**Kick-off memo: two-seat electric hover prototype**

The flight-test group needs a full-size, two-seat electric vertical take-off aircraft that only hovers. It has to prove lift, control and fault handling before we pay for wings and forward flight. The first flights are tethered and unmanned, with ballast on a seat. Later flights carry one pilot.

- **Volume:** two a year. Expect the layout to change after the first flights.
- **Payload:** two occupants, 227 kg together.
- **Empty mass:** 510 kg, so that it hovers at 600 kg with a 90 kg pilot.
- **Lift:** 11.2 kN in total at full power.
- **Endurance:** five minutes of hover with full payload.
- **Supply:** 355 V nominal, drawing 240 kW in that hover.
- **Size, ready to fly:** at most 6.5 m long, 4.0 m wide and 2.0 m high, to suit our hall. Two people must be able to push it out.
- **Boarding:** from the side. No blade may pass alongside the cabin.
- **Faults:** with any one motor, controller or battery lost, it must stay in balance and come down under control at full payload.
- **Landing:** 3 g at full payload, with a quarter of that load sideways, and no permanent set.
- **Battery fire:** it must vent away from the cabin.
- **Emergency stop:** the pilot can cut every drive by hand, but not by accident.
- **Turnaround:** two people change the batteries from outside.
- **Surroundings:** a dry hall and calm days outdoors, 5 to 35 °C, with dust in the downwash.
- **Cost:** made parts below US$90,000 an aircraft, including their share of tooling. Bought drives, batteries and avionics have their own budget.

Processes and suppliers are open.

The designer's answer:

## Loads to design for

The bought drives and batteries alone come to about 280 kg: motors 89, controllers 23, propellers 14, battery modules 153. With a metal airframe I estimate 600 kg empty, above the target. I therefore size everything at 600 + 227 = 827 kg, a weight of 8.1 kN.

The centre of mass should lie near the middle of the rotors, so four fifths of a landing falls on the rear wheels. At 3 g that is 827 × 9.81 × 3 × 0.8 / 2 = 9.7 kN a wheel, with 2.4 kN sideways.

## Choosing the layout

| Question | Chosen | Alternatives, and why they lose |
|---|---|---|
| Lift | Four coaxial pairs, ahead of and behind the cabin | Four single rotors: one failure topples it. Eight separate rotors: clear of a 1.9 m cabin they fit best two deep at each end, about 1.1 m across, using all 6.5 m. They offer 7.6 m² of disc against 5.9, but need twice the arm ends |
| Energy | Four modules, each feeding two motors | One pack: one fault takes all lift. Two packs: 5.6 kN left, against 8.1 of weight |
| Structure | Welded aluminium tube, with a light shell | Carbon shell and trusses: lighter, but moulds for two aircraft a year and a changing layout break the cost aim |
| Landing gear | Two sprung bows on wheels | Skids: two people can't push it. Rigid legs: the landing goes straight into the welds |

## Eight direct drives

Each station must give 11.2 / 4 = 2.8 kN. I choose 1,372 mm propellers. The discs span 3.42 m and end 164 mm ahead of the cabin.

In the full-payload hover each station lifts 2.03 kN. The ideal power for one disc is 2,030^1.5 / √(2 × 1.225 × 1.48) = 48 kW. Two motors at 101 N·m and 2,700 rpm give 57 kW. That leaves little for blade drag, so a station goes on a thrust stand first.

The motors are rated at 110 N·m and peak at 140, without a reducer. Each has two 6205 bearings for about 1.4 kN of thrust. The upper rotor has two wide blades and the lower one four narrower blades, in two crossed propellers, so that their torques cancel.

## Losing a quarter of the supply

Each module feeds two motors of opposite hands at diagonal stations. With one module lost, pitch, roll and yaw stay balanced, and six motors lift 6/8 × 11.2 = 8.4 kN.

Hover current is 240,000 / 355 / 8 = 85 A a motor, carried by 25 mm² leads. The front leads run under the centre floor between the keels, and the rear ones pass the step bulkhead. Four contactors stand inside each truss.

Two processor lanes share one flight board, and either can fly the aircraft. Gel mounts put the board's tray at about 19 Hz, well below the 45 Hz of the hovering rotors.

The stop button and the arming key have one pole for each channel. The button lies 11 mm deep in a guard, under a flip cover.

## Arms, trusses and keels

The arms are 100 mm square with 6 mm walls. The swept rear arm is the worst: 2,800 N × 995 mm / 66,700 mm³ = 42 MPa at its root. Beside a weld 6061 yields at about 110. The wall is set by twisting stiffness, to keep the arm's modes above rotor speed.

At the pod, the rear pair's 5.6 kN acts 1.36 m behind the joint. Over 649 mm between chords that is about 6 kN a chord. Each chord slides over a milled tongue with three M8 bolts across it, whose flange is held to the pod by M10 bolts. Two 150 × 40 keels, with braces above them, carry the load between trusses, and the skin only encloses the cabin.

## A bow that must not spread

The bow is a 120 × 22 bar. If its feet were free, 9.7 kN acting 895 mm outside the clamp would give 9,700 × 895 / 9,400 = 920 MPa. A tie rod between the feet is therefore essential. With it I estimate 390 MPa, still to be tested. 7075-T6 yields at 500; 6061-T6, at about 240, would bend.

The bar is bent cold. The ankles have a centre radius of 245, which stretches the outer fibre by 11 / 245 = 4.5%. The feet turn as the bow springs, so the rod swings on pins in the stub axles' forks.

The rear bow passes over the lower chords, so the tail hangs from its clamps. The front bow bears up against a plate under the nose.

## Fire behind the seats

The modules stand in stainless cells that are open aft and closed toward the cabin, but for a window that each plastic dock fills. They slide out over the rear bow. Each has two handles and two screws, and plugs itself in as it goes home.

## Materials and processes at two a year

| Pieces | Material | Process, and what it asks |
|---|---|---|
| Trusses, arms, keels | 6061-T6 box tube | Sawn, drilled, TIG-welded; straight members, vents in closed tubes |
| Gussets, panels, gear saddles | 6061-T6 | Laser-cut; flat outlines |
| Root fittings | 7075-T6 | Milled |
| Motor saddles | 6061-T6 lipped channel | Sawn; motor seat bored |
| Hubs, rims | 6061-T6 | Turned |
| Bows | 7075-T6 flat bar | Cold-rolled, then loaded in a jig; wide radii, holes afterwards |
| Stub axles | 42CrMo4 | Turned, fork milled |
| Tie rods | Stainless 304 | Ends hammered flat and reamed |
| Skins | ABS V0 | Vacuum-formed halves; 3° draft, trimmed edges |
| Bulkheads, floors, keelson | Plywood | Routed; flat |
| Battery cases | Stainless 304, 0.6 mm | Laser-cut, folded, welded |
| Console, avionics tray | 5052-H32 | Laser-cut; console folded |
| Terminal hoods, aerial mount | PA12 | Powder-printed; no tool |

Motors, controllers, propellers, battery modules, seats, tyres and controls are bought.

## Building and reaching it

1. Weld the keel frame with battery rack and roll hoop; bond in floors and bulkheads.
2. Weld and fit out each truss, bolt it on, then add wheels and tie rod.
3. Add rotor stations, avionics, the drives' wiring and battery cases, then the other wiring, hoods, seats and console.
4. Bond on keelson and skins.
5. Slide in the modules last, so that the high-voltage wiring is done dead.

The bonded skins save frames and fasteners, but later work inside goes through the doorway and the other openings.

## Check against the brief

- **Volume:** served by processes with little tooling.
- **Tethered first flights:** two straps and 40 kg of ballast on the left seat are in the model; the tethers' pull on the top chords must be worked out first.
- **Payload, 227 kg:** 101 of 110 N·m on paper, too close for an untested thrust. Larger propellers of this shape take more torque, so the stronger motors below must be rated for it; to be tested.
- **Empty mass, 510 kg:** missed, at an estimated 600 kg before the drives are strengthened. This is the price of the metal frame. Will the flight-test group accept it, or pay for a lighter one?
- **Lift, 11.2 kN:** to be tested on the stand.
- **Five minutes:** 4 × 355 V × 17 Ah = 24.1 kWh, or six minutes to empty at 240 kW and 5.7 at 253. Cells drained at ten times their capacity an hour give less than that, above all at 5 °C, so five minutes isn't shown: the usable charge must be worked out from their discharge curves, then tested.
- **355 V, 240 kW:** missed on paper. Shaft power is 228 kW, which leaves 5% for losses. Motor and controller usually lose nearer 10%, which would make 253 kW, so larger propellers must cut the shaft power to 240 × 0.9 = 216 kW; the 4.0 m width leaves room for them, but toward the cabin they can grow by less than 164 mm. The thrust stand must show whether that is enough.
- **Size:** met, at 5.70 × 3.42 × 1.73 m.
- **Pushing out:** four free wheels; effort to be tested.
- **Boarding:** no blade passes the cabin's sides. The only doorway is on the left, and the right seat is reached across the console; to be tested. In an emergency the right seat's way out is the open window beside it, over a metre long and about half a metre high; climbing out is to be tested. The blades are unguarded, so people stay away while they turn. A fence sees to that, with a start lock: the flight board sends no throttle until someone outside the fence releases it by radio. The lock acts only before the motors start, so a lost signal can't stop them in flight. The radio is in the model, but the lock isn't yet.
- **One fault:** missed. There are 8.4 against 8.1 kN, at peak torque, which allows a descent with almost no control margin. It needs stronger motors, controllers and battery outlets, sized with the larger propellers once the thrust that control takes is worked out. They will add mass, so the arms' twisting modes, the hover power and the landing loads must then be worked out again, and the descent tested. The model below still has the smaller propellers and weaker drives, and it can't be released with them.
- **Landing:** not yet shown at 827 kg. The sums here cover the bows' bars and the tie rods, but not the frame's welds or the notch of the dowel holes at the bows' clamps. Those must be worked out before release, and the landing tested. At the rear shoulders I estimate 305 MPa from the landing and some 215 left by cold bending. Together that is 520, against a yield of 500, so a fresh bow would take a slight set. Each bow is therefore first loaded in a jig with its feet held, the way a landing bends it and a tenth harder, with the side load to the left and then to the right. It takes its set there, before it is drilled. The jig's 305 × 1.1 = 336 MPa brings the shoulders to yield, so a landing, 31 lower, stops at 469. On the rear rod I estimate a pull of 11.5 kN. With the pin 12 mm from the rod's end, tear-out would be 11,500 / (2 × 6.4 × 8) = 112 MPa, too close to the 118 or so that annealed steel bears. The pin therefore sits 14 mm from the end, which gives 11,500 / (2 × 6.4 × 10) = 90 MPa.
- **Battery fire:** the path leads aft; to be tested. Whether the plastic docks hold a fire back from the cabin isn't shown; they need a steel backing or a burn test that clears them.
- **Emergency stop:** a separate pole for every channel; the belted pilot's reach and the cut under load are to be tested.
- **Battery change:** 38 kg a module, from outside; time to be tested.
- **Surroundings:** sealed wheel bearings and painted plywood; dust in the vented motors is to be tested. How hot motors, controllers and modules get in a hover at 35 °C is still to be worked out.
- **Cost:** not costed; quotes for the made parts and the skins' moulds must settle it. Welded tube, flat plates, routed plywood and printed hoods serve it.

design.py (build123d, millimetres) builds the pieces and their assembly, and ends with product, the parts list, where each made piece names the folder of its shop programs. Its other words: bodies: what moves as one, the first standing still; joins: how the copies of a body hold; joints: a tree, each at 0 in the pose drawn; stops: copies that meet at the end of a range; rolls: how it runs on the floor; order: each copy with the way it comes from, and how far; show: about six seconds of the product at work; along: threaded on before the wire is fixed; carries: the load of its use; yearly: how many are made in a year; spec: the ratings, loads, sizes and flows of such a product; drives: what moves each axis; tools: tool points with their payload; balances: it walks, flies, swims or balances; harnesses: wires and cables with their ends, holds and runs, cut to length. Part 1 of 4:

FILE: design.py
"""Two-seat eVTOL hover prototype: a pod between two trusses, four coaxial rotor stations and two landing bows."""

from collections import defaultdict, namedtuple
from functools import cache
from math import atan, atan2, cos, degrees, dist, pi, prod, radians, sin, tan

from build123d import *


# x runs aft from the pod's front face; the pilot's left is -y.
LEFT, RIGHT = SIDES = (-1, 1)
FORE, AFT, UP, DOWN = Vector(-1, 0, 0), Vector(1, 0, 0), Vector(0, 0, 1), Vector(0, 0, -1)
ON_BASE = (Align.CENTER, Align.CENTER, Align.MIN)
CLEAR = {3: 3.4, 4: 4.5, 5: 5.5, 6: 6.6, 8: 9, 10: 11}  # ISO 273 clearance holes
CLOSE_M8 = 8.4  # ISO 273, fine series
TAP_DRILL = {3: 2.5, 5: 4.2, 6: 5, 8: 6.8}
PITCH = {3: 0.5, 4: 0.7, 5: 0.8, 6: 1, 8: 1.25, 10: 1.5, 12: 1, 16: 2, 22: 1.5}  # ISO 261 threads


def slope(angle):
    return tan(radians(angle))


def corners(x, y):
    return [(i * x, j * y) for i in (-1, 1) for j in (-1, 1)]


def bolt_circle(d, count, first=0):
    return [(d / 2 * cos(a), d / 2 * sin(a)) for a in (radians(first + 360 * k / count) for k in range(count))]


# ---- Pod
# x, half width, belly, roof, height of the widest line, fullness above and below it
POD_ROWS = [
    (0, 540, 360, 1192, 560, 4.1, 3.2),
    (390, 646, 364, 1298, 575, 4.2, 3.3),
    (780, 700, 370, 1420, 590, 4.3, 3.4),
    (1170, 715, 386, 1518, 600, 4.2, 3.5),
    (1560, 692, 410, 1514, 605, 4.0, 3.6),
    (1950, 640, 440, 1436, 610, 3.7, 3.7),
]
POD_STATIONS = range(-20, 1901, 320)  # the skin is formed over this length, then trimmed
POD_DRAFT = 3  # roof and belly fall away from the centre seam
POD_ANGLES = (-90, -62, -45, -28, 0, 22, 38, 52, 68, 90)  # round a half section, from belly to roof
SKIN = 5
PANEL = 12
SPIGOT, BOND_GAP, GLUE_LINE, SEAM = 6, 0.8, 0.1, 0.16  # each bulkhead steps into the skin
NOSE_ROUND = 10
NOTCH_X, NOTCH_Z = 1568, 690  # the step that clears the rear bow
CUTTER = 12
NOTCH_RELIEF = (NOTCH_X + 4, NOTCH_Z - 4)  # the trimming cutter runs into the corner
BACK_X, BACK_LEAN = 1690, 12.5  # the rear bulkhead leans aft from the top of that step
BACK = Plane((BACK_X, 0, NOTCH_Z), x_dir=(0, 1, 0), z_dir=(1, 0, -slope(BACK_LEAN)))
SIDE_ARCH = [(339, 1140), (598, 1269), (924, 1376), (1197, 1408), (1423, 1359), (1517, 1219)]
SIDE_OPENING = {  # a doorway on the left, a window on the right
    LEFT: [(245, 1007), *SIDE_ARCH, (1449, 971), (1286, 721), (997, 588), (710, 553), (484, 574), (341, 755)],
    RIGHT: [(340, 1085), *SIDE_ARCH, (1465, 1020), (1330, 915), (1100, 880), (750, 920), (470, 1010)],
}
WINDSCREEN = [(105, 0), (125, 220), (200, 375), (330, 415), (600, 398), (900, 405), (1090, 412), (1170, 320), (1190, 0)]
MAST_X, MAST_Y, MAST_HOLE = 1510, 55, 16  # the aerial stands right of the seam, the satellite receiver left
MAST_BASE, MAST_TOP = (125, 200), 1532
MAST_BACKING, MAST_GRIP, MAST_THREAD, MAST_STUD = (72, 150), 29, 12, 36
FLOOR_Z, FLOOR_GAP = 500, 6  # the gap clears the keel's weld beads
FLOOR_EDGE = [(40, 530), (390, 618), (740, 660)]
CENTRE_FLOOR = (180, 1215)  # the front motors' leads lie under it
SHELF_HALF = 665
KEELSON, KEELSON_DEPTH, KEELSON_SPAN = 18, 30, (30, 1530)
CAMERA_X, CAMERA, CAMERA_DROP = 1240, (30, 62, 45), 105

# Beside a weld the tube yields at 110 MPa; full thrust asks 65 of it, and 80 with one motor out.
FRAME_Y, TUBE, WALL = 140, 40, 2.5
FRAME_IN, FRAME_OUT = FRAME_Y - TUBE / 2, FRAME_Y + TUBE / 2
CHORD_Z, CHORD, CHORD_WALL = 600, 100, 3
CHORD_TOP, CHORD_UNDER = CHORD_Z + CHORD / 2, CHORD_Z - CHORD / 2
TOP_Z = 1030
TOP_UNDER = TOP_Z - TUBE / 2
NOSE_X, NOSE_RISE = -1720, 15
FRONT_ROTOR, REAR_ROTOR, SWEEP = (-850, 1025), (2950, 975), 35
ARM, ARM_WALL, ARM_PAST = 100, 6, 90  # this wall keeps the arms' twisting modes above the rotors' top speed
KNEE_X = FRONT_ROTOR[0] - ARM / 2
ARM_ROOT_X = REAR_ROTOR[0] - (REAR_ROTOR[1] - FRAME_OUT) * slope(SWEEP)
ARM_REACH = (REAR_ROTOR[1] - FRAME_OUT) / cos(radians(SWEEP))
STUB_X, BAY_X, ROOT_POST_X, MID_POST_X, END_POST_X = -1190, -610, 1930, 2590, 2965
REAR_END, REAR_END_Z, REAR_FALL = END_POST_X + TUBE / 2, 942, 15
TAIL_X, TAIL_POST, TAIL_TOP, TAIL_BOOM_Z = 3660, 60, 1040, 940
NOSE_BAR, NOSE_BAR_WALL, NOSE_BAR_LENGTH, NOSE_BAR_Z = 30, 4, 1970, 926  # bears a push of 250 N at its tip
TAIL_BAR, TAIL_BAR_LENGTH = 25, 540
SWAY_TUBE, SWAY_FOOT, SWAY_RISE = 30, 715, 230
KEEL, KEEL_WALL, ROOT_PLATE = 150, 4, 10
KEEL_FROM, KEEL_TO = PANEL + SPIGOT + ROOT_PLATE, NOTCH_X - SPIGOT - ROOT_PLATE
FLOOR_BEAMS, FLOOR_BEAM_LENGTH = (200, 600), 1000
SEAT_BEAM, SEAT_BEAM_WALL, SEAT_BEAM_LENGTH, SEAT_BEAM_BEVEL = 80, 5, 1230, 60  # its ends follow the belly
SEAT_BEAMS = (800, 1175)
HOOP_X, HOOP_SPAN, HOOP_BEND, HOOP_TOP = 1570, 1230, 330, 1455
HOOP_STAY_FOOT, HOOP_VENT_Z = 1680, 60
FLANGE, FLANGE_WIDTH, TONGUE, TONGUE_PLAY = 12, 100, 110, 0.5  # root fittings
TONGUE_BOLTS, TONGUE_LEAD = (40, 65, 90), 3
LOWER_ROOT_BOLTS, UPPER_ROOT_BOLTS = corners(35, 30), [(-35, 0), (35, 0)]
PLUG_DEPTH, PLUG_RIBS = 12, (4, 7, 10)
GUSSET, PLATE, RIVET, RIVET_HOLE, VENT = 2, 3, 4.8, 5, 4


def nose_under(x):
    return CHORD_UNDER + (KNEE_X - x) * slope(NOSE_RISE)


def on_nose(x, part=1.0):
    """A point of the rising nose chord, at that part of its depth."""
    return x, nose_under(x) + part * CHORD / cos(radians(NOSE_RISE))


def on_spine(x, off=0.0):
    """A point of the falling rear top chord, so far off its centre line."""
    return x, REAR_END_Z + (REAR_END - x) * slope(REAR_FALL) + off / cos(radians(REAR_FALL))


def on_back(z, off):
    """A point so far aft of the rear bulkhead's seat."""
    return BACK_X + (z - NOTCH_Z) * slope(BACK_LEAN) + off / cos(radians(BACK_LEAN)), z


SHELF_BEVEL = [on_back(NOTCH_Z + z, -SPIGOT - 0.1)[0] for z in (0, PANEL)]
SPINE, SPINE_WALL = 50, 4
SPINE_ROOT = on_back(on_spine(on_back(0, PANEL + FLANGE)[0])[1] / (1 + slope(BACK_LEAN) * slope(REAR_FALL)), PANEL + FLANGE)
# Where a chord meets the pod: x stands square on the fitting's flange, on the face that the tube ends on.
ROOTS = {
    "Front lower chord": Pos(-FLANGE, 0, CHORD_Z) * Rot(0, 0, 180),
    "Front top chord": Pos(-FLANGE, 0, TOP_Z) * Rot(0, 0, 180),
    "Rear lower chord": Pos(NOTCH_X + PANEL + FLANGE, 0, CHORD_Z),
    "Rear top chord": Pos(SPINE_ROOT[0], 0, SPINE_ROOT[1]) * Rot(0, BACK_LEAN, 0),
}
ROOT_SKEW = dict.fromkeys(ROOTS, 0) | {"Rear top chord": REAR_FALL - BACK_LEAN}  # each tongue follows its tube
TONGUES = {chord: root * Rot(0, ROOT_SKEW[chord], 0) for chord, root in ROOTS.items()}
ROOT_STACK, BUSH, BUSH_HOLE = FLANGE + PANEL + SPIGOT + ROOT_PLATE, 15.88, 16  # bushes of 5/8 inch tube
BELT_BUSH, BELT_BUSH_HOLE = 19.05, 19.25  # of 3/4 inch tube
# Backing plates inside the pod: the root, the reach below and above it, the bolts
ROOT_PLATES = {
    "Front root plate": ("Front lower chord", 110, 470, LOWER_ROOT_BOLTS + [(y, TOP_Z - CHORD_Z) for y, _ in UPPER_ROOT_BOLTS]),
    "Lower root plate": ("Rear lower chord", 110, 60, LOWER_ROOT_BOLTS),
    "Upper root plate": ("Rear top chord", 70, 45, UPPER_ROOT_BOLTS),
}

# A tube of an upright frame: its ends as (x, z), the slopes of the faces that they butt on, and what it is welded to.
Member = namedtuple("Member", "start end faces to depth wall y", defaults=(TUBE, WALL, FRAME_Y))
HALF = TUBE / 2
NOSE_STAY = on_nose(-1290), (FRONT_ROTOR[0] - HALF, 980)
NOSE_STAY_RISE = degrees(atan2(NOSE_STAY[1][1] - NOSE_STAY[0][1], NOSE_STAY[1][0] - NOSE_STAY[0][0]))
STUB_FOOT = NOSE_STAY[0][1] + (STUB_X - NOSE_STAY[0][0]) * slope(NOSE_STAY_RISE) + HALF / cos(radians(NOSE_STAY_RISE))
FRONT_MEMBERS = {
    "Front lower chord": Member((KNEE_X + ARM, CHORD_Z), (-FLANGE, CHORD_Z), (90, 90), ["Front beam-1"], CHORD, CHORD_WALL),
    "Nose chord": Member(on_nose(NOSE_X, 0.5), on_nose(KNEE_X, 0.5), (90, 90), ["Front beam-1"], CHORD),
    "Nose post": Member(on_nose(NOSE_X + HALF), (NOSE_X + HALF, TOP_UNDER), (-NOSE_RISE, 0), ["Nose chord"]),
    "Beam post": Member((FRONT_ROTOR[0], CHORD_TOP), (FRONT_ROTOR[0], TOP_UNDER), (0, 0), ["Front beam-1"]),
    "Bay post": Member((BAY_X, CHORD_TOP), (BAY_X, TOP_UNDER), (0, 0), ["Front lower chord"]),
    "Nose diagonal": Member(*NOSE_STAY, (-NOSE_RISE, 90), ["Nose chord", "Beam post"]),
    "Bay diagonal": Member((FRONT_ROTOR[0] + HALF, 700), (BAY_X - HALF, 965), (90, 90), ["Beam post", "Bay post"]),
    "Stub post": Member((STUB_X, STUB_FOOT), (STUB_X, TOP_UNDER), (NOSE_STAY_RISE, 0), ["Nose diagonal"]),
    "Front top chord": Member((NOSE_X, TOP_Z), (-FLANGE, TOP_Z), (90, 90), ["Nose post", "Stub post", "Beam post", "Bay post"], TUBE, CHORD_WALL),
}
REAR_MEMBERS = {
    "Rear lower chord": Member((NOTCH_X + PANEL + FLANGE, CHORD_Z), (REAR_END, CHORD_Z), (90, 90), ["Centre box-1"], CHORD, CHORD_WALL),
    **{
        name: Member((x, CHORD_TOP), on_spine(x, -SPINE / 2), (0, -REAR_FALL), ["Rear lower chord"])
        for name, x in (("Root post", ROOT_POST_X), ("Mid post", MID_POST_X), ("End post", END_POST_X))
    },
    "Rear diagonal": Member((MID_POST_X + HALF, 975), (END_POST_X - HALF, 685), (90, 90), ["Mid post", "End post"]),
    "Rear top chord": Member(SPINE_ROOT, on_spine(REAR_END), (90 - BACK_LEAN, 90), ["Root post", "Mid post", "End post"], SPINE, SPINE_WALL),
}
TAIL_FACE = TAIL_X - TAIL_POST / 2
TAIL_MEMBERS = {
    "Lower boom": Member((END_POST_X - HALF, CHORD_TOP + HALF), (TAIL_FACE, CHORD_TOP + HALF), (90, 90), [], y=0),
    "Tail post": Member((TAIL_X, CHORD_TOP), (TAIL_X, TAIL_TOP), (0, 0), ["Lower boom"], TAIL_POST, y=0),
    "Tail diagonal": Member((3200, CHORD_TOP + TUBE), (3580, TAIL_BOOM_Z - HALF), (0, 0), ["Lower boom"], y=0),
    "Upper boom": Member((REAR_END, TAIL_BOOM_Z), (TAIL_FACE, TAIL_BOOM_Z), (90, 90), ["Tail post", "Tail diagonal"], y=0),
}
REAR_BRACE = (1230, CHORD_TOP), on_back(1250, -SPIGOT - ROOT_PLATE)
BRACE_RISE = degrees(atan2(REAR_BRACE[1][1] - REAR_BRACE[0][1], REAR_BRACE[1][0] - REAR_BRACE[0][0]))
HOOP_STAY_Z = CHORD_TOP + (HOOP_STAY_FOOT - REAR_BRACE[0][0]) * slope(BRACE_RISE) + HALF / cos(radians(BRACE_RISE))
KEEL_MEMBERS = {  # they link the two trusses through the pod
    "Keel": Member((KEEL_FROM, CHORD_TOP - KEEL / 2), (KEEL_TO, CHORD_TOP - KEEL / 2), (90, 90), [], KEEL, KEEL_WALL),
    "Front brace": Member((KEEL_FROM, 1020), (330, CHORD_TOP), (90, 0), ["Keel"]),
    "Rear brace": Member(*REAR_BRACE, (0, 90 - BACK_LEAN), ["Keel"]),
    "Rear strut": Member((1512, CHORD_TOP), (1722, 1100), (0, 155), ["Keel"]),
    "Hoop stay": Member((HOOP_STAY_FOOT, HOOP_STAY_Z), (HOOP_X, HOOP_TOP - HALF), (BRACE_RISE, 0), ["Rear brace"], SWAY_TUBE),
}
MEMBERS = FRONT_MEMBERS | REAR_MEMBERS | TAIL_MEMBERS | KEEL_MEMBERS
BRACE_GUSSET = [(1600, 1060), (1700, 1015), (1772, 1190), (1745, 1215)]
BRIDGE_Z = CHORD_TOP - HALF
FRONT_BRIDGE_X, REAR_BRIDGE_X, KEEL_BRIDGE_X, KEEL_BRIDGE_Z = -300, 2000, 145, 560
FRONT_CROSS = [(NOSE_X + HALF, TOP_Z), (FRONT_ROTOR[0], TOP_Z), (BAY_X, TOP_Z), (BAY_X, BRIDGE_Z), (FRONT_BRIDGE_X, BRIDGE_Z)]
REAR_CROSS = [(ROOT_POST_X, 1160), (MID_POST_X, 995), (REAR_BRIDGE_X, BRIDGE_Z), (MID_POST_X, BRIDGE_Z), (END_POST_X, BRIDGE_Z), (END_POST_X, TAIL_BOOM_Z)]

# Gussets on the frames' outer faces: outline, rivets and windows as (x, z).
Gusset = namedtuple("Gusset", "outline rivets windows", defaults=((),))
FRONT_GUSSETS = {
    "Nose gusset": Gusset(
        [(-1720, 773), (-1625, 748), (-1625, 1050), (-1720, 1050)],
        [(-1700, 1030), (-1670, 1030), (-1640, 1030), (-1700, 980), (-1700, 900), (-1700, 835), (-1700, 795), (-1645, 820), (-1645, 780)],
    ),
    "Stay gusset": Gusset(
        [(-1375, 715), (-1215, 672), (-1215, 818), (-1310, 768), (-1375, 778)],
        [(-1350, 742), (-1300, 728), (-1250, 715), (-1255, 776), (-1232, 789)],
    ),
    "Beam head gusset": Gusset(
        [(-1000, 892), (-875, 895), (-820, 910), (-820, 1050), (-1000, 1050)],
        [(-950, 1030), (-900, 1030), (-850, 1030), (-850, 980), (-850, 925), (-915, 956), (-965, 930)],
    ),
    "Bay head gusset": Gusset(
        [(-720, 875), (-590, 915), (-575, 1050), (-750, 1050), (-750, 1005)],
        [(-725, 1030), (-670, 1030), (-620, 1030), (-610, 985), (-610, 945), (-655, 932), (-675, 905)],
    ),
    "Beam foot gusset": Gusset(
        [(-870, 660), (-790, 660), (-790, 590), (-740, 590), (-740, 785), (-785, 795), (-870, 750)],
        [(-850, 685), (-850, 730), (-805, 733), (-778, 769), (-765, 615)],
    ),
    "Bay foot gusset": Gusset(
        [(-680, 590), (-545, 590), (-545, 650), (-590, 720), (-630, 720), (-680, 650)],
        [(-655, 615), (-610, 625), (-568, 615), (-610, 695)],
    ),
    "Knee doubler": Gusset(
        [(-1000, 580), (-910, 556), (-910, 652), (-1000, 676)],
        [(-982, 597), (-928, 582), (-928, 635), (-982, 650)],
    ),
}
REAR_GUSSETS = {
    "Rear web": Gusset(
        [(2570, 590), (2985, 590), (2985, 967), (2570, 1078)],
        [*(on_spine(x) for x in (2590, 2635, 2680, 2865, 2915, 2965)), (2590, 995), (2590, 945), (2590, 715), (2590, 625),
         (2965, 890), (2965, 840), (2965, 775), (2965, 625), (2650, 940), (2860, 759), (2910, 715)],
        ([(2612, 655), (2880, 655), (2880, 712), (2662, 902), (2612, 902)], [(2700, 926), (2895, 757), (2925, 830), (2820, 955), (2700, 988)]),
    ),
}
TAIL_GUSSETS = {
    "Tail gusset": Gusset(
        [(3630, 790), (3690, 790), (3690, 960), (3490, 960), (3490, 845), (3560, 870)],
        [(3520, 940), (3570, 940), (3660, 940), (3660, 880), (3660, 820), (3515, 881)],
    ),
}
GUSSETS = FRONT_GUSSETS | REAR_GUSSETS | TAIL_GUSSETS
NOSE_CAP, NOSE_PLATE = (948, 1050), (778, 904)  # from z, to z
BELLY_PLATE = [(-895, 560), (-805, 560), (-500, 155)]  # right half, in plan
SPLICE_PLATE = [(2200, 155), (2502, 414), (2576, 362), (2555, 155)]  # right half, in plan
EYE_X, EYE_ROD, EYE_RADIUS, EYE_LEG = -70, 16, 42, 55
STRAP_X, REAR_STRAP_X = -165, 2370

# ---- Rotor stations: x points out along the arm, z along the motor's shaft
SADDLE_LENGTH, SADDLE_WALL, SADDLE_TOP, SADDLE_LEG, SADDLE_PLAY = 200, 8, 80, 78, 0.5
SADDLE_WIDTH = ARM + SADDLE_PLAY + 2 * SADDLE_WALL
SADDLE_LIP = (8, 6)  # inside each leg, it seats on the arm
ARM_BOLTS = [(-60, 25), (60, 25)]  # x, z
MOTOR_D, MOTOR_HEIGHT, MOTOR_PILOT, MOTOR_BOLTS = 235, 100, 60, bolt_circle(80, 6)
MOTOR_BEARINGS, MOTOR_LEADS_X = (4, 61), 122
MOTOR_STACK, MOTOR_STACK_Z, END_TURNS = 60, 21, 6  # 110 N m is a shear of 25 kPa in the air gap
HUB_D, HUB_PILOT, HUB_SPIGOT, HUB_BOLTS = 96, 30, 40, bolt_circle(75, 6)
UPPER_HUB, LOWER_HUB, HUB_STEP, CLAMP_PLATE = 50, 30, 5, 8
LOCK_WASHER = (8.7, 13.5, 2.5)  # DIN 25201-4
# 54 x 36 inch: a station lifts 2.0 kN at 2700 rpm and 101 N m a motor, which is the hover with full payload, and 2.8 kN at
# 3175 rpm and 140 N m
PROP_D, PROP_PITCH, PROP_HUB, FULL_THRUST = 1372, 914, 36, 2800
RATED_TORQUE, PEAK_TORQUE, TOP_RPM = 110, 140, 3175
WIDE_BLADE = 1.4  # two such blades above take the torque of the four below, so a station doesn't yaw
BLADE = [(40, 56, 30), (90, 70, 24), (170, 118, 16), (260, 122, 13), (400, 98, 9), (540, 68, 6), (640, 44, 4), (PROP_D / 2, 18, 2)]  # radius, chord, thickness
ESC_LENGTH, ESC_HEIGHT, ESC_FEET, ESC_CASE, ESC_FINS = 200, 150, 16, 44, 36
ESC_SCREWS, ESC_HOLE, ESC_GRIP, ESC_SOCKET = corners(85, 60), 6, 52, 45
ESC_GLANDS, ESC_MOUTH, ESC_PHASE_PITCH, ESC_SUPPLY_PITCH = ESC_FEET + ESC_CASE / 2, ESC_LENGTH / 2 + 4, 40, 20
SWITCH_PANEL, SWITCH_PANEL_Z = (310, 160, 8), 840
LANES = (-90, -30, 30, 90)  # one contactor and one pair of supply leads for each motor
CONTACTOR_HEIGHT, CONTACTOR_SCREWS, CONTACTOR_STUDS, COIL_SOCKET = 62, 35, 27, (0, -30, 35)
HOOD, HOOD_RIM, HOOD_WALL, HOOD_POSTS, HOOD_NOTCH = (239, 62, 82), 52, 2, [(-60, -23), (60, -23)], (22, 32, 75)  # notch: width, pitch, top
FINDER, FINDER_PLATE, FINDER_SCREWS, FINDER_EAR = (36, 50, 22), (36, 76, 8), [(0, -31), (0, 31)], 3

# ---- Landing gear
TYRE_D, TYRE_WIDTH, TRACK = 285, 105, 2130
AXLE_Z, REAR_AXLE_X = TYRE_D / 2, 1815
# 7075-T6 yields at 500 MPa. With full payload, a landing at 3 g with drift asks 390 of it, and a drop of 200 asks 350.
BOW_WIDTH, BOW, BOW_EDGE = 120, 22, 6
BOW_RISE, BOW_FLAT, BOW_LEG, BOW_DROP, BOW_TOE = 612, 230, 353, 42, 45
BOW_SHOULDER, BOW_ANKLE = 600, 245  # the hard bar is bent cold, so the ankles are wide: over ten thicknesses inside
BOW_HALF = BOW_FLAT + BOW_ANKLE + (BOW_SHOULDER - BOW_ANKLE) * sin(radians(BOW_DROP)) + BOW_LEG * cos(radians(BOW_DROP))
BOW_FOOT = BOW_RISE + BOW_TOE - BOW_SHOULDER + (BOW_SHOULDER - BOW_ANKLE) * cos(radians(BOW_DROP)) - BOW_LEG * sin(radians(BOW_DROP))
BOW_PAD_SHEET, BOW_PAD, BOW_CAP, CAP_BOLT_X = 10, 8, (166, 30, 12), 70  # the pads are squeezed by a fifth
BOW_DOWEL, BOW_DOWEL_SEAT = (8, 20), 7.98  # pressed into each cap, it keeps the bow from creeping
BOW_TAPE, BOW_TAPE_AT = (60, 1), 100  # width and thickness; from the top of the straight leg
GEAR_SADDLE, GEAR_SADDLE_WIDTH, GEAR_SADDLE_FOOT = 20, 180, 540
CAP_Y = FRAME_OUT + GEAR_SADDLE / 2
GEAR_SADDLE_TOP = AXLE_Z + BOW_RISE - BOW / 2 - BOW_PAD
GEAR_SADDLE_BOLTS, GEAR_SADDLE_TAPPED, GEAR_SADDLE_DRILLED = corners(74, 25), 16, 21
GEAR_SADDLE_WINDOWS = [[(-32, 105), (0, 5), (32, 105)], [(-54, -38), (-10, -38), (-54, 95)], [(10, -38), (54, -38), (54, 95)]]
GEAR_PLATE, GEAR_PLATE_SPAN, GEAR_PLATE_WIDTH = 12, (-85, 150), 380
GEAR_TUBE_X, GEAR_TUBE_WALL, GEAR_TUBE_BOLT_Y, GEAR_TUBE_ACCESS = 4, 4, 45, 15
U_BOLT_X, U_BOLT, U_BOLT_SPAN, U_BOLT_BEND, U_BOLT_TAIL, U_BOLT_THREAD = 125, 8, 64, 12, 14, 25
NOSE_GEAR_Z = AXLE_Z + (BOW_RISE + BOW / 2 + BOW_PAD + GEAR_PLATE) * cos(radians(NOSE_RISE))
NOSE_GEAR = Pos(KNEE_X - (NOSE_GEAR_Z - CHORD_UNDER) / slope(NOSE_RISE), 0, NOSE_GEAR_Z) * Rot(0, NOSE_RISE, 0)
AXLE_PLATE, AXLE_BOLTS = (100, 70, 10), bolt_circle(48, 4, 45)
TIE_RODS = {"Front tie rod": 12, "Rear tie rod": 16}
# The bow's feet turn as it springs, so each rod's flat ends swing on pins in the stub axles' forks
TIE_PIN, TIE_PIN_THREAD, TIE_PIN_THREADED, TIE_PIN_HEAD = 8, 6, 11, (13, 5.5)  # ISO 7379, its shoulder as long as the fork is wide
TIE_PIN_DEPTH = BOW + AXLE_PLATE[2] + 18  # from the bow's outer face
TIE_PIN_EDGE, TIE_FLAT, FORK_SLOT, FORK_DEPTH = 14, 34, 7, 30  # this edge keeps the rear pin from tearing out
TIE_FLAT_THICK, TIE_FLAT_WIDE, TIE_FLAT_BLEND = 0.4, 1.96, 1.2  # in diameters of the rod
TIE_SPAN = 2 * (BOW_HALF + BOW / 2 - TIE_PIN_DEPTH)
TIE_ROD_LENGTH, FORK_END = TIE_SPAN + 2 * TIE_PIN_EDGE, TIE_PIN_DEPTH + TIE_PIN_EDGE
WHEEL_OFFSET = TRACK / 2 - BOW_HALF - BOW / 2  # from the bow's outer face to the middle of the wheel
WHEEL_BEARING, BEARING_SEAT = (25, 62, 17), 61.98  # 6305 in an N7 bore: it bears 11.6 kN, and 3 g with drift asks 10.2
RIM_D, RIM_FLANGE, RIM_SEAT, RIM_HALF = 127, 150, 40, 46  # 5 inch split rim
RIM_WALL, RIM_WEB, RIM_BOSS, RIM_BOSS_HEIGHT, RIM_BORE, RIM_BOLTS = 4, 6, 74, 40, 54, bolt_circle(94, 3, 90)
RIM_PILOT, RIM_PILOT_DEPTH = 60, 6  # a ring in both halves keeps the bearing seats in line
VALVE_RADIUS, VALVE_SLOT, VALVE_SLOT_DEPTH = 48, 12, 7
AXLE_FLANGE_D, AXLE_FLANGE, AXLE_SHOULDER, AXLE_JOURNAL, AXLE_THREAD, AXLE_THREADED = 64, 8, 32, 24.98, 16, 26
AXLE_PILOT, AXLE_PLATE_HOLE, AXLE_END, COLLAR = 20, 21, 30, 6

# Bolts clamp metal on metal through these; outside, wall, length
SLEEVES = {
    "Arm sleeve": (BUSH, 3.7, ARM - ARM_WALL),
    "Chord sleeve": (BUSH, 3.4, TUBE - CHORD_WALL),
    "Keel sleeve": (BELT_BUSH, 4, TUBE - KEEL_WALL),
    "Bow sleeve": (16, 3.5, BOW + BOW_PAD),
    "Root bush": (BUSH, 2.4, PANEL + SPIGOT),
}

# ---- Cabin
SEAT_X, SEAT_Y, SEAT_Z, SEAT_WIDTH, CUSHION, SEAT_LEAN = 1200, 395, FLOOR_Z, 440, 35, 18  # the roof is 950 over the cushion
SEAT_BOLTS, SEAT_PAN, SEAT_SHELL = [(x - SEAT_X, side * 110) for x in SEAT_BEAMS for side in SIDES], 8, 35
WASHER = (8.4, 16, 1.6)  # ISO 7089
BELT_X, BELT_Z, BELT_RISE, BELT_LEAN, BELT_WIDTH = SEAT_BEAMS[1], FLOOR_Z + 30, 135, 14, 48
BELT_HALF, BELT_PLATE, BELT_NUT, BELT_LUG = SEAT_Y - FRAME_OUT, 3, 7, (60, 50, 10)
CARTON, CARTON_X, CARTON_GAP = (390, 165, 330), -215, 6
BALLAST_STRAP, BALLAST_STRAP_Z = (25, 1.5), 205
# Four modules of 96 cells in series, 355 V, 17 Ah, slide in from outside, through the rear bulkhead and over the bow. Each
# has its own steel cell, shut toward the cabin and open aft, where it vents
MODULE, MODULE_LEAD, MODULE_PITCH, MODULE_PLAY = (265, 195, 385), 6, 200, 3
MODULE_TOE, TOE_HOLE, MODULE_HANDLES, SERVICE_Z = (26, 10), 10, (190, 340), 265
TOE_SCREWS = [(MODULE[0] + 14, side * 80) for side in SIDES]
RACK_X, RACK_BEAM, RACK_BEAM_WALL, RACK_LENGTH = 1460, 120, 3, 1280
RACK_FACE, RACK_TOP = RACK_X - HALF, CHORD_TOP + RACK_BEAM
BEARER_X, BEARER, BEARER_WALL, SILL, SILL_SPAN = 1660, 50, 4, 12, (1655, 1750)
BEARER_TOP, RACK_RAILS = RACK_TOP - SILL, (FRAME_OUT + BEARER / 2, HOOP_SPAN / 2)
CASE_X, CASE_Y, CASE_SHEET, CASE_GAP = 1454, 390, 0.6, 2.5  # fire-stop sealant fills the gap to the bulkhead
CASE_WIDTH, CASE_HEIGHT = 2 * MODULE_PITCH + 2, MODULE[2] + 4
CELLS = [side * MODULE_PITCH / 2 for side in SIDES]
CASE_SCREWS = [(MODULE_PLAY + x, cell + y) for cell in CELLS for x, y in TOE_SCREWS]
DOCK, DOCK_Z, DOCK_NOSE, DOCK_FLANGE, DOCK_SCREWS = (60, 140, 70), 40, (20, 100, 30), 6, [(-55, -25), (55, -25)]
DOCK_PORTS_X, DOCK_OUTLET_Y, DOCK_GLAND_PITCH, DOCK_BOSS = -42, 35, 20, 8
DOCK_EARTH = Pos(DOCK_PORTS_X, DOCK[1] / 2 + DOCK_BOSS, DOCK_Z) * Rot(-90, 0, 0)
DOCK_WINDOW = (DOCK_NOSE[1] + 4, DOCK_NOSE[2] + 4)
MODULE_YS = [side * CASE_Y + cell for side in SIDES for cell in CELLS]
EARTH_HOLE, EARTH_HEAD, EARTH_AT = 9, 1.5, (0, -60)  # under each dock
GROMMET_HOLE, GROMMET_BORE = 32, 24
FRONT_GROMMETS = [(y * 0.75, 680) for y in LANES] + [(0, 730)]  # y, z
REAR_GROMMETS = [(y * 0.7, 600) for y in LANES] + [(0, 550)]
CONSOLE_X, CONSOLE_LENGTH, CONSOLE_WIDTH, CONSOLE_HEIGHT, CONSOLE_SHEET = 730, 480, 230, 140, 2
CONSOLE_SCREWS = corners(210, FRAME_Y)
STICK_X, STICK_HOLE, STICK_SCREWS, STICK_PIVOT, STICK_DEPTH = 30, 72, corners(38, 38), 20, 50
# IEC 60947 22 mm controls, all ahead of the stick and away from the pilot's arm
STOP_AT, KEY_AT, MASTER_AT, DISPLAY_AT = (-85, 65), (-85, 0), (-85, -65), (-190, 0)
SWITCH_THREAD, SWITCH_HOLE, SWITCH_DEPTH, SWITCH_NUT, CONTACT_BLOCK, POLE_PITCH = 22, 22.5, 20, 6, (44, 32, 45), 10
GUARD_D, GUARD, COVER, COVER_HINGE, COVER_SWING = 64, 40, 4, -38, 90  # the guard stands 11 over the mushroom
TRAY_X, TRAY, TRAY_DAMPERS, DAMPER = 700, (320, 180, 3), corners(150, 70), 15
BOARD, BOARD_CORNER, STANDOFF = (240, 180, 1.6), 4, (4.2, 25)
BOARD_SCREWS = [(x, y) for x in (-115, 0, 115) for y in (-85, 0, 85)]
TRAY_Z = FLOOR_Z + PANEL + DAMPER
BOARD_Z = TRAY_Z + STANDOFF[1]
BACKUP_X, BACKUP, HOLDER_WIDTH, HOLDER_SHEET, HOLDER_FOOT, HOLDER_BOLT = 1075, (151, 94, 65), 50, 2, 38, 72
BACKUP_FRAME, BACKUP_PAD = (BACKUP[0] + 30, BACKUP[1] + 2 * HOLDER_FOOT, 3), 3
BACKUP_BLADES = (8, 30, 45)  # length, pitch, height
FUSE_AT, FUSE_BLOCK, FUSE_TAB, FUSE_BLADES = (970, -85), (30, 26, 22), 20, (8, 12, 12)
T_NUT_HOLE, RIVET_NUT_HOLE, RIVET_NUT_LENGTH = {4: 6, 8: 10}, {5: 7, 8: 11}, {5: 12, 8: 16}
TRAY_NUTS = [(TRAY_X + x, y) for x, y in TRAY_DAMPERS]
HOLDER_HOLES = [(0, side * HOLDER_BOLT) for side in SIDES]
HOLDER_NUTS = [(BACKUP_X + x, y) for x, y in HOLDER_HOLES]

# ---- Cable ways
POWER_PAIR, TRUNK, SIGNAL_PAIR, SIGNAL = 19, 19, 12, 7  # across each bundle
TIE_MOUNT, TIE_PLATE, TIE_PLATE_Y = (25, 25, 6), (16, 70, 3), 25
ARM_TIES, SPLICE_TIES = (-820, -660, -490, -270), (2260, 2520)  # the arm's are measured from the rotor's axis
KEEL_TIES, KEEL_TIE_ROWS, BRACE_TIES = (1120, 960), (637, 611, 585), (0.39, 0.35)
BEAM_TIES = (90, 40)  # to each side, of the outer and the inner track under the centre floor
KEEL_TOP_TIES, RACK_TIE_ROWS, RACK_TIE_Y = (1316, 1344), (665, 691), 220  # of the outer and the inner module

SCREWS = {  # ISO 4762: thread, length
    "Root bolt": (10, 55), "Tongue bolt": (8, 55), "Saddle bolt": (8, 75), "Bow bolt": (8, 55), "Axle screw": (6, 35),
    "Rim bolt": (6, 20), "Arm bolt": (8, 130), "Motor screw": (8, 25), "Upper propeller bolt": (8, 110),
    "Lower propeller bolt": (8, 130), "Controller screw": (5, 60), "Contactor screw": (5, 12), "Floor screw": (8, 16),
    "Gear screw": (8, 16), "Seat bolt": (8, 25), "Belt screw": (10, 20), "Belt bolt": (10, 50), "Console screw": (5, 12),
    "Hood screw": (5, 60), "Stick screw": (5, 16), "Tray screw": (4, 8), "Board screw": (3, 8), "Sensor screw": (3, 8),
    "Dock screw": (8, 20), "Toe screw": (8, 25), "Tie screw": (5, 12),
}


# ======== Pod


def skin_point(x, angle, inset=0.0):
    """A point of the pod's left half, from -90 at the belly to 90 at the roof, so far under the outer face."""
    if inset:
        normal = tangent(lambda a: skin_point(x, a), angle).cross(skin_point(x + 1, angle) - skin_point(x - 1, angle)).normalized()
        across = Vector(0, normal.Y if abs(angle) < 90 else 0, normal.Z)
        return skin_point(x, angle) + across * (inset / across.dot(across))
    weights = [prod((x - other[0]) / (row[0] - other[0]) for other in POD_ROWS if other is not row) for row in POD_ROWS]
    half, belly, roof, waist, upper, lower = (sum(w * row[k] for w, row in zip(weights, POD_ROWS)) for k in range(1, 7))
    c, s = abs(cos(radians(angle))), sin(radians(angle))
    high, full = (roof - waist, upper) if s > 0 else (waist - belly, lower)
    r = (c**full + abs(s) ** full) ** (-1 / full)
    return Vector(x, -half * r * c, waist + (high - half * r * c * slope(POD_DRAFT)) * r * s)


def back_point(angle, inset=0.0):
    """The same where the skin meets the leaning rear bulkhead."""
    point = BACK.origin
    for _ in range(12):
        point = skin_point(on_back(point.Z, 0)[0], angle, inset)
    return point


def tangent(curve, angle):
    angle = max(-89.9, min(89.9, angle))
    return (curve(angle + 0.05) - curve(angle - 0.05)).normalized()


def half_section(curve):
    """Tangent curves from the belly to the roof."""
    knots = [(curve(a), tangent(curve, a)) for a in POD_ANGLES]
    return [Edge.make_bezier(p, p + u * (q - p).length / 3, q - v * (q - p).length / 3, q) for (p, u), (q, v) in zip(knots, knots[1:])]


def whole_section(curve, plane):
    """Both halves as one face, in that plane's own coordinates."""
    half = half_section(lambda a: Vector(*tuple(plane.to_local_coords(curve(a)))[:2]))
    face = Face(Wire(half + [edge.mirror(Plane.YZ) for edge in half]))
    return face if face.normal_at().Z > 0 else -face


def pod_core(stations, inset, past):
    """The solid left half, run on past the seam at its draft."""
    sections = []
    for x in stations:
        half = half_section(lambda a: skin_point(x, a, inset))
        belly, roof, rise = half[0] @ 0, half[-1] @ 1, past * slope(POD_DRAFT)
        back = [roof, roof + Vector(0, past, rise), belly + Vector(0, past, -rise), belly] if past else [roof, belly]
        sections.append(Wire(half + [Edge.make_line(p, q) for p, q in zip(back, back[1:])]))
    return Solid.make_loft(sections)


def side_opening(side):
    with BuildSketch() as opening:
        with BuildLine():
            Spline(SIDE_OPENING[side], periodic=True)
        make_face()
    return opening.sketch


def roof_openings():
    with BuildSketch() as openings:
        with BuildLine():
            Spline(WINDSCREEN, tangents=[(0, 1), (0, -1)])
            mirror(about=Plane.XZ)
        make_face()
        with Locations([(MAST_X, side * MAST_Y) for side in SIDES]):
            Circle(MAST_HOLE / 2)
    return openings.sketch


def roof_edge():
    """The roof's rear edge in plan. It is cut upright, and glue fills the wedge to the leaning bulkhead"""
    line = [(point.X - 0.3, point.Y) for point in (back_point(angle, SKIN) for angle in (86, 74, 66, 60, 55, 51))]
    return [(line[0][0], CUTTER), *line, (line[-1][0], line[-1][1] - 30)]


def skin(side):
    sections = []
    for x in POD_STATIONS:
        outer, inner = (half_section(lambda a: skin_point(x, a, inset)) for inset in (0, SKIN))
        sections.append(Wire([*outer, Edge.make_line(outer[-1] @ 1, inner[-1] @ 1), *inner[::-1], Edge.make_line(inner[0] @ 0, outer[0] @ 0)]))
    opening, roof, edge = side_opening(side), roof_openings(), roof_edge()
    with BuildPart() as half:
        add(Solid.make_loft(sections))
        with BuildSketch(Plane.XZ):
            add(opening)
            Polygon((NOTCH_X, 0), (2200, 0), (2200, 1700), on_back(1700, 0), (BACK_X, NOTCH_Z), (NOTCH_X, NOTCH_Z), align=None)
            Polygon((-100, 0), (PANEL + GLUE_LINE, 0), (PANEL + GLUE_LINE, 1700), (-100, 1700), align=None)
            with Locations(NOTCH_RELIEF):
                Circle(CUTTER / 2)
        extrude(amount=800, both=True, mode=Mode.SUBTRACT)
        with BuildSketch(Plane.XY.offset(1000)):
            add(roof)
            Polygon(*edge, (2200, edge[-1][1]), (2200, CUTTER), align=None)
        extrude(amount=700, mode=Mode.SUBTRACT)
        split(bisect_by=Plane.XZ.offset(SEAM / 2))
        if side == RIGHT:
            mirror(about=Plane.XZ, mode=Mode.REPLACE)
    return half.part


def make_left_skin():
    return skin(LEFT)


def make_right_skin():
    return skin(RIGHT)


# Each bulkhead's seat on the end of the skin, with z pointing out of the pod.
FRONT_SEAT = Plane((PANEL, 0, 0), x_dir=(0, -1, 0), z_dir=FORE)
STEP_SEAT = Plane((NOTCH_X, 0, 0), x_dir=(0, 1, 0), z_dir=AFT)


def root_bolts(chord):
    """Where the bolts of that chord's two fittings pass the flange's outer face."""
    pattern = LOWER_ROOT_BOLTS if MEMBERS[chord].depth == CHORD else UPPER_ROOT_BOLTS
    return [Pos(0, side * FRAME_Y, 0) * ROOTS[chord] * Pos(0, y, z) * Rot(0, 90, 0) for side in SIDES for y, z in pattern]


def bulkhead(seat, curve, chords, grommets=(), keep=None):
    outer, inner = (whole_section(lambda a: curve(a, inset), seat) for inset in (0, SKIN + BOND_GAP))
    with BuildPart() as wall:
        extrude(outer, amount=PANEL)
        extrude(inner, amount=-SPIGOT)
        if keep:
            split(bisect_by=keep)
        with Locations([seat.to_local_coords(bolt.position) for chord in chords for bolt in root_bolts(chord)]):
            Cylinder(BUSH_HOLE / 2, 100, mode=Mode.SUBTRACT)
        for centre in grommets:
            with Locations(centre):
                Hole(GROMMET_HOLE / 2)
    return wall.part


def make_front_bulkhead():
    blank = bulkhead(FRONT_SEAT, lambda a, inset: skin_point(PANEL, a, inset), ["Front lower chord", "Front top chord"], FRONT_GROMMETS)
    with BuildPart() as wall:
        add(blank)
        fillet(wall.faces().sort_by(Axis.Z)[-1].outer_wire().edges(), NOSE_ROUND)
    return wall.part


def make_step_bulkhead():
    return bulkhead(STEP_SEAT, lambda a, inset: skin_point(NOTCH_X, a, inset), ["Rear lower chord"], REAR_GROMMETS, Plane.XZ.offset(-NOTCH_Z))


def make_rear_bulkhead():
    """The two battery cases and their sills pass through it."""
    blank = bulkhead(BACK, back_point, ["Rear top chord"], keep=Plane.ZX)
    low, high = (BACK.to_local_coords(Vector(x, 0, z)).Y for x, z in (on_back(BEARER_TOP, -SPIGOT), on_back(RACK_TOP + CASE_HEIGHT, PANEL)))
    with BuildPart() as wall:
        add(blank)
        with BuildSketch():
            with Locations([(side * CASE_Y, (low + high) / 2) for side in SIDES]):
                RectangleRounded(CASE_WIDTH + 2 * CASE_GAP, high - low + 2 * CASE_GAP, 8.5)
        extrude(amount=PANEL, both=True, mode=Mode.SUBTRACT)
    return wall.part


def make_shelf():
    """Closes the top of the step; its rear edge is bevelled to the bulkhead."""
    with BuildPart() as shelf:
        with BuildSketch(Plane.XZ):
            Polygon((NOTCH_X, 0), *zip(SHELF_BEVEL, (0, PANEL)), (NOTCH_X, PANEL), align=None)
        extrude(amount=SHELF_HALF, both=True)
    return shelf.part


def make_keelson():
    """Laps the belly's seam, and hangs the skins on the floor and seat beams."""
    lift = KEELSON / 2 * slope(POD_DRAFT) + 2 * GLUE_LINE
    belly = [(x, skin_point(x, -90, SKIN).Z + lift) for x in range(KEELSON_SPAN[0], KEELSON_SPAN[1] + 1, 250)]
    top = [(x, z + KEELSON_DEPTH) for x, z in belly]
    with BuildPart() as keelson:
        with BuildSketch() as outline:
            with BuildLine():
                Spline(belly)
                Line(belly[-1], top[-1])
                Spline(top[::-1])
                Line(top[0], belly[0])
            make_face()
            for x in FLOOR_BEAMS + SEAT_BEAMS:
                with Locations((x, FLOOR_Z - TUBE)):
                    Rectangle(TUBE, FLOOR_Z - TUBE - skin_point(x, -90).Z - KEELSON_DEPTH / 2, align=(Align.CENTER, Align.MAX))
            fillet([corner for corner in outline.vertices() if corner.Y < FLOOR_Z - TUBE - 1], 10)
        extrude(amount=KEELSON)
    return keelson.part


def make_floor():
    inner = FRAME_OUT + FLOOR_GAP
    with BuildPart() as floor:
        with BuildSketch():
            with BuildLine():
                Spline(FLOOR_EDGE)
                Polyline(FLOOR_EDGE[-1], (FLOOR_EDGE[-1][0], inner), (FLOOR_EDGE[0][0], inner), FLOOR_EDGE[0])
            make_face()
        extrude(amount=PANEL)
    return floor.part


def make_centre_floor():
    return plate(band(*CENTRE_FLOOR, FRAME_IN - FLOOR_GAP), PANEL, {T_NUT_HOLE[4]: TRAY_NUTS + [FUSE_AT], T_NUT_HOLE[8]: HOLDER_NUTS})


def make_mast_base():
    """A level seat for aerial and satellite receiver, hollowed to the roof."""
    roof = pod_core(range(MAST_X - 100, MAST_X + 101, 40), -2 * GLUE_LINE, 0).translate((-MAST_X, 0, -MAST_TOP))
    with BuildPart() as base:
        with BuildSketch():
            RectangleRounded(*MAST_BASE, 45)
        extrude(amount=-40)
        chamfer(base.faces().sort_by(Axis.Z)[-1].edges(), 5)
        add([roof, roof.mirror(Plane.XZ)], mode=Mode.SUBTRACT)
        with Locations([(0, side * MAST_Y) for side in SIDES]):
            Hole(6.2)
    return base.part


def make_mast_backing():
    """A level seat for their nuts, under the roof."""
    roof = pod_core(range(MAST_X - 100, MAST_X + 101, 40), SKIN + GLUE_LINE, 0).translate((-MAST_X, 0, -MAST_TOP))
    with BuildPart() as backing:
        with BuildSketch():
            RectangleRounded(*MAST_BACKING, 18)
        extrude(amount=-MAST_GRIP)
        add(roof, mode=Mode.INTERSECT)
        with Locations((0, -MAST_Y)):
            Cylinder(6.2, 2 * MAST_STUD, mode=Mode.SUBTRACT)
        mirror(about=Plane.XZ)
    return backing.part


# ======== Frames


def heading(member):
    return degrees(atan2(member.end[1] - member.start[1], member.end[0] - member.start[0]))


def member_place(member, side=0):
    return Pos(member.start[0], side * member.y, member.start[1]) * Rot(0, -heading(member), 0)


def along(member, points):
    """Those of the points (x, z) that lie on the member, in its own coordinates."""
    local = [(member_place(member).inverse() * Pos(x, 0, z)).position for x, z in points]
    return [(p.X, p.Z) for p in local if 0 < p.X < dist(member.start, member.end) and abs(p.Z) < member.depth / 2]


# A sawn tube along x. across: holes (x, z, d) through both side walls, drilled after welding; down: holes (x, y, d, depth) from the top;
# near: holes (x, z, d) in the +y wall alone; tapped: M5 holes (x, face) in the top (1) or the bottom (-1).
Tube = namedtuple("Tube", "length width depth wall bevels mitre across down near tapped", defaults=((0, 0), 0, (), (), (), ()))


def member_tube(name):
    """Rivet holes pass both walls, so that one tube serves either side"""
    member = MEMBERS[name]
    length = dist(member.start, member.end)
    across = [(x, z, RIVET_HOLE) for gusset in GUSSETS.values() for x, z in along(member, gusset.rivets)]
    down, near = [] if name in ROOTS else [(length / 2, 0, VENT, member.wall)], []
    if name in ROOTS:
        bolts = [(TONGUES[name] * Pos(x, 0, 0)).position for x in TONGUE_BOLTS]
        across += [(x, z, CLEAR[8]) for x, z in along(member, [(p.X, p.Z) for p in bolts])]
    if name == "Rear lower chord":
        near = [(x, z, BUSH_HOLE) for x, z in along(member, [(REAR_AXLE_X + x, CHORD_Z + z) for x, z in GEAR_SADDLE_BOLTS])]
        across += [(x, z, CLEAR[8]) for x, z, _ in near]
    if name == "Keel":
        across, near = ([(x, z, d) for x, z in along(member, [(BELT_X, BELT_Z)])] for d in (CLEAR[10], BELT_BUSH_HOLE))
        down = [(CONSOLE_X + x - KEEL_FROM, 0, RIVET_NUT_HOLE[5], member.wall) for x, y in CONSOLE_SCREWS if y > 0]
    bevels = tuple(round((heading(member) - face) % 180 - 90, 2) for face in member.faces)
    return Tube(length, TUBE, member.depth, member.wall, bevels, 0, across, down, near)

def vented(length, size, wall=WALL, bevel=0):
    return Tube(length, size, size, wall, (bevel, bevel), down=[(length / 2 - 60, 0, VENT, wall)])


def arm_tube(length, stations, tapped, mitre=0):
    across, near = ([(station + x, way * z, d) for station in stations for x, z in ARM_BOLTS for way in (-1, 1)] for d in (CLOSE_M8, BUSH_HOLE))
    return Tube(length, ARM, ARM, ARM_WALL, mitre=mitre, across=across, near=near, tapped=tapped)


SWAY_ANGLE = degrees(atan2(SWAY_RISE, 2 * FRAME_IN))
BEAM_LENGTH = 2 * (FRONT_ROTOR[1] + ARM_PAST)
GEAR_TUBE_HOLES = [(FRAME_IN + side * GEAR_TUBE_BOLT_Y, 0, *hole) for hole in ((GEAR_TUBE_ACCESS, GEAR_TUBE_WALL), (CLEAR[8], TUBE)) for side in SIDES]
SEAT_BEAM_HOLES = [(SEAT_BEAM_LENGTH / 2 + side * SEAT_Y + y, 0, RIVET_NUT_HOLE[8], SEAT_BEAM_WALL) for side in SIDES for _, y in SEAT_BOLTS[:2]]
RACK_HOLES = [(RACK_LENGTH / 2 + dock + y, RACK_BEAM / 2 + z, d)
              for dock in MODULE_YS for points, d in ((DOCK_SCREWS, RIVET_NUT_HOLE[8]), ([EARTH_AT], EARTH_HOLE)) for y, z in points]
TUBES = {name: member_tube(name) for name in MEMBERS} | {
    "Front beam": arm_tube(BEAM_LENGTH, (ARM_PAST, BEAM_LENGTH - ARM_PAST), [(BEAM_LENGTH / 2 + side * (FRONT_ROTOR[1] + x), 1) for side in SIDES for x in ARM_TIES]),
    "Rear arm": arm_tube(ARM_REACH + ARM_PAST, [ARM_REACH], [(ARM_REACH + x, face) for face in (-1, 1) for x in ARM_TIES[1:]], SWEEP),
    "Centre box": vented(2 * FRAME_IN, ARM, ARM_WALL),
    "Cross tube": vented(2 * FRAME_IN, TUBE),
    "Gear tube": Tube(2 * FRAME_IN, TUBE, TUBE, GEAR_TUBE_WALL, down=GEAR_TUBE_HOLES),
    "Sway brace": vented(dist((0, 0), (2 * FRAME_IN, SWAY_RISE)), SWAY_TUBE, bevel=round(SWAY_ANGLE, 2)),
    "Nose bar": vented(NOSE_BAR_LENGTH, NOSE_BAR, NOSE_BAR_WALL),
    "Tail bar": vented(TAIL_BAR_LENGTH, TAIL_BAR),
    "Floor beam": Tube(FLOOR_BEAM_LENGTH, TUBE, TUBE, WALL),
    "Seat beam": Tube(SEAT_BEAM_LENGTH, SEAT_BEAM, TUBE, SEAT_BEAM_WALL, (-SEAT_BEAM_BEVEL, SEAT_BEAM_BEVEL), down=SEAT_BEAM_HOLES),
    "Rack beam": Tube(RACK_LENGTH, TUBE, RACK_BEAM, RACK_BEAM_WALL, near=RACK_HOLES),
    "Rack rail": vented(BEARER_X - BEARER / 2 - RACK_X - HALF, BEARER, BEARER_WALL),
    "Rack bearer": Tube(RACK_LENGTH, BEARER, BEARER, BEARER_WALL),
}
END_PLUGS = {
    f"End plug {tube.width} x {tube.depth}": (tube.width, tube.depth, tube.wall)
    for tube in map(TUBES.get, ("Tail bar", "Nose bar", "Floor beam", "Rear lower chord", "Front beam", "Rack beam", "Rack bearer"))
}


def make_tube(name):
    tube = TUBES[name]
    with BuildPart() as cut:
        with BuildSketch(Plane.YZ.offset(-tube.depth)):
            Rectangle(tube.width, tube.depth)
            Rectangle(tube.width - 2 * tube.wall, tube.depth - 2 * tube.wall, mode=Mode.SUBTRACT)
        extrude(amount=tube.length + 2 * tube.depth)
        split(bisect_by=Plane((0, 0, 0), z_dir=(1, -slope(tube.mitre), -slope(tube.bevels[0]))))
        split(bisect_by=Plane((tube.length, 0, 0), z_dir=(-1, 0, slope(tube.bevels[1]))))
        for x, z, d in tube.across:
            with Locations(Pos(x, 0, z) * Rot(90, 0, 0)):
                Hole(d / 2)
        for x, y, d, depth in tube.down:
            with Locations((x, y, tube.depth / 2)):
                Hole(d / 2, depth + 1)
        for x, z, d in tube.near:
            with Locations(Pos(x, tube.width / 2, z) * Rot(-90, 0, 0)):
                Hole(d / 2, tube.wall + 1)
        for x, face in tube.tapped:
            with Locations(Pos(x, 0, face * tube.depth / 2) * Rot(90 - 90 * face, 0, 0)):
                Hole(5 / 2, tube.wall + 1)
    return cut.part


def band(start, end, half):
    return [(start, -half), (end, -half), (end, half), (start, half)]


def plate(outline, thickness, holes=None, windows=(), corner=4):
    """A flat piece on z = 0 with rounded corners; holes: centres by diameter."""
    with BuildPart() as flat:
        with BuildSketch() as shape:
            Polygon(*outline, align=None)
            for window in windows:
                Polygon(*window, align=None, mode=Mode.SUBTRACT)
            fillet(shape.vertices(), corner)
            for d, centres in (holes or {}).items():
                with Locations(centres):
                    Circle(d / 2, mode=Mode.SUBTRACT)
        extrude(amount=thickness, dir=UP)
    return flat.part


def centred_plate(size, holes=None, corner=4):
    return plate(band(-size[0] / 2, size[0] / 2, size[1] / 2), size[2], holes, corner=corner)


def make_gusset(name):
    """Its origin is the first corner of its outline."""
    gusset = GUSSETS[name]
    x0, z0 = gusset.outline[0]
    outline, rivets, *windows = ([(x - x0, z - z0) for x, z in points] for points in (gusset.outline, gusset.rivets, *gusset.windows))
    return plate(outline, GUSSET, {RIVET_HOLE: rivets}, windows)


def make_brace_gusset():
    return plate([(x - BRACE_GUSSET[0][0], z - BRACE_GUSSET[0][1]) for x, z in BRACE_GUSSET], PLATE)


def make_root_plate(name):
    _, below, above, bolts = ROOT_PLATES[name]
    return plate([(y, z) for z, y in band(-below, above, FLANGE_WIDTH / 2)][::-1], ROOT_PLATE, {CLEAR[10]: bolts})


def plan_plate(half, origin, holes=None):
    return plate([(x - origin, -y) for x, y in half] + [(x - origin, y) for x, y in half[::-1]], PLATE, holes)


def make_belly_plate():
    return plan_plate(BELLY_PLATE, FRONT_ROTOR[0], {CLEAR[6]: [(0, side * (FRONT_ROTOR[1] + x)) for side in SIDES for x in ARM_TIES[:3]]})


def make_splice_plate():
    return plan_plate(SPLICE_PLATE, ARM_ROOT_X)


def make_nose_cap():
    return plate(band(0, NOSE_CAP[1] - NOSE_CAP[0], FRAME_OUT), GUSSET)


def make_nose_plate():
    return plate(band(0, NOSE_PLATE[1] - NOSE_PLATE[0], FRAME_OUT), GUSSET)


def hoop(size, span, bend, height, wall=0):
    """A U that stands on its two ends, in the XZ plane: round rod, or square tube of that wall."""
    with BuildPart() as bent:
        with BuildLine(Plane.XZ):
            leg = Line((-span / 2, 0), (-span / 2, height - bend))
            turn = JernArc(leg @ 1, leg % 1, bend, -90)
            if span > 2 * bend:
                Line(turn @ 1, (0, height))
            mirror(about=Plane.YZ)
        with BuildSketch():
            with Locations((-span / 2, 0)):
                if wall:
                    Rectangle(size, size)
                    Rectangle(size - 2 * wall, size - 2 * wall, mode=Mode.SUBTRACT)
                else:
                    Circle(size / 2)
        sweep()
    return bent.part


def make_roll_hoop():
    blank = hoop(TUBE, HOOP_SPAN, HOOP_BEND, HOOP_TOP - BEARER_TOP, WALL)
    with BuildPart() as arch:
        add(blank)
        with Locations(Pos(HALF - HOOP_SPAN / 2, 0, HOOP_VENT_Z) * Rot(0, 90, 0)):
            Hole(VENT / 2, WALL + 1)
    return arch.part


def make_lifting_eye():
    return hoop(EYE_ROD, 2 * EYE_RADIUS, EYE_RADIUS, EYE_LEG + EYE_RADIUS)


def root_fitting(chord, bolts):
    """A flange for the bulkhead, and a tongue along x that is bolted inside that chord in double shear."""
    member = MEMBERS[chord]
    width, height = (size - 2 * member.wall - TONGUE_PLAY for size in (TUBE, member.depth))
    with BuildPart() as fitting:
        with BuildSketch(Plane.YZ.rotated((0, -ROOT_SKEW[chord], 0))):
            Rectangle(FLANGE_WIDTH, member.depth)
            with Locations(bolts):
                Circle(CLEAR[10] / 2, mode=Mode.SUBTRACT)
        extrude(amount=-FLANGE)
        Box(3 * FLANGE, FLANGE_WIDTH, height, mode=Mode.INTERSECT)
        with BuildSketch(Plane.XZ) as tongue:
            Polygon(*band(-FLANGE / 2, TONGUE, height / 2), align=None)
            chamfer(tongue.vertices().group_by(Axis.X)[-1], TONGUE_LEAD)
            with Locations([(x, 0) for x in TONGUE_BOLTS]):
                Circle(CLEAR[8] / 2, mode=Mode.SUBTRACT)
        extrude(amount=width / 2, both=True)
    return fitting.part


def make_lower_root_fitting():
    return root_fitting("Front lower chord", LOWER_ROOT_BOLTS)


def make_upper_root_fitting():
    return root_fitting("Front top chord", UPPER_ROOT_BOLTS)


def make_spine_root_fitting():
    return root_fitting("Rear top chord", UPPER_ROOT_BOLTS)


CONTACTOR_HOLES = [(lane, way * CONTACTOR_SCREWS) for lane in LANES for way in (-1, 1)]


def make_switch_panel():
    return centred_plate(SWITCH_PANEL, {5: CONTACTOR_HOLES + HOOD_POSTS})


def make_terminal_hood():
    """Keeps fingers off the studs of four contactors; the leads leave by notches in its lower wall."""
    length, width, top = HOOD
    with BuildPart() as hood:
        with BuildSketch(Plane.XY.offset(HOOD_RIM)):
            RectangleRounded(length, width, 8)
        extrude(amount=top - HOOD_RIM)
        offset(amount=-HOOD_WALL, openings=hood.faces().sort_by(Axis.Z)[0])
        with Locations([(lane + way * HOOD_NOTCH[1] / 2, width / 2) for lane in LANES for way in (-1, 1)]):
            Box(HOOD_NOTCH[0], 16, HOOD_NOTCH[2], align=ON_BASE, mode=Mode.SUBTRACT)
        with Locations(HOOD_POSTS):
            Cylinder(7.5, top, align=ON_BASE)
        with Locations([(x, y, top) for x, y in HOOD_POSTS]):
            CounterBoreHole(CLEAR[5] / 2 + 0.1, 5, top - HOOD_RIM)
    return hood.part


def make_finder_plate():
    return centred_plate(FINDER_PLATE, {3: FINDER_SCREWS})


# ======== Rotor stations


def make_motor_saddle():
    """Two of them embrace the arm and seat on it with their lips, each with a motor on its web."""
    with BuildPart() as saddle:
        with Locations((0, 0, SADDLE_TOP - SADDLE_LEG)):
            Box(SADDLE_LENGTH, SADDLE_WIDTH, SADDLE_LEG, align=ON_BASE)
            Box(SADDLE_LENGTH, ARM + SADDLE_PLAY, SADDLE_LEG - SADDLE_WALL, align=ON_BASE, mode=Mode.SUBTRACT)
        with Locations([(0, side * (ARM + SADDLE_PLAY - SADDLE_LIP[0]) / 2, ARM / 2) for side in SIDES]):
            Box(SADDLE_LENGTH, *SADDLE_LIP, align=ON_BASE)
        Hole(MOTOR_PILOT / 2)
        chamfer(saddle.edges().filter_by(GeomType.CIRCLE).sort_by(Axis.Z)[-1], 0.5)
        with Locations(MOTOR_BOLTS):
            Hole(CLEAR[8] / 2)
        with BuildSketch(Plane.XZ):
            with Locations(ARM_BOLTS):
                Circle(CLOSE_M8 / 2)
            with Locations([(x, z) for x, z in ESC_SCREWS if z > 0]):
                Circle(5 / 2)
        extrude(amount=SADDLE_WIDTH, both=True, mode=Mode.SUBTRACT)
    return saddle.part


def turned(profile, holes=None):
    """A profile of (diameter, z) turned about z; holes: centres by diameter."""
    with BuildPart() as body:
        with BuildSketch(Plane.XZ):
            Polygon(*[(d / 2, z) for d, z in profile], align=None)
        revolve()
        for d, centres in (holes or {}).items():
            with Locations(centres):
                Hole(d / 2)
    return body.part
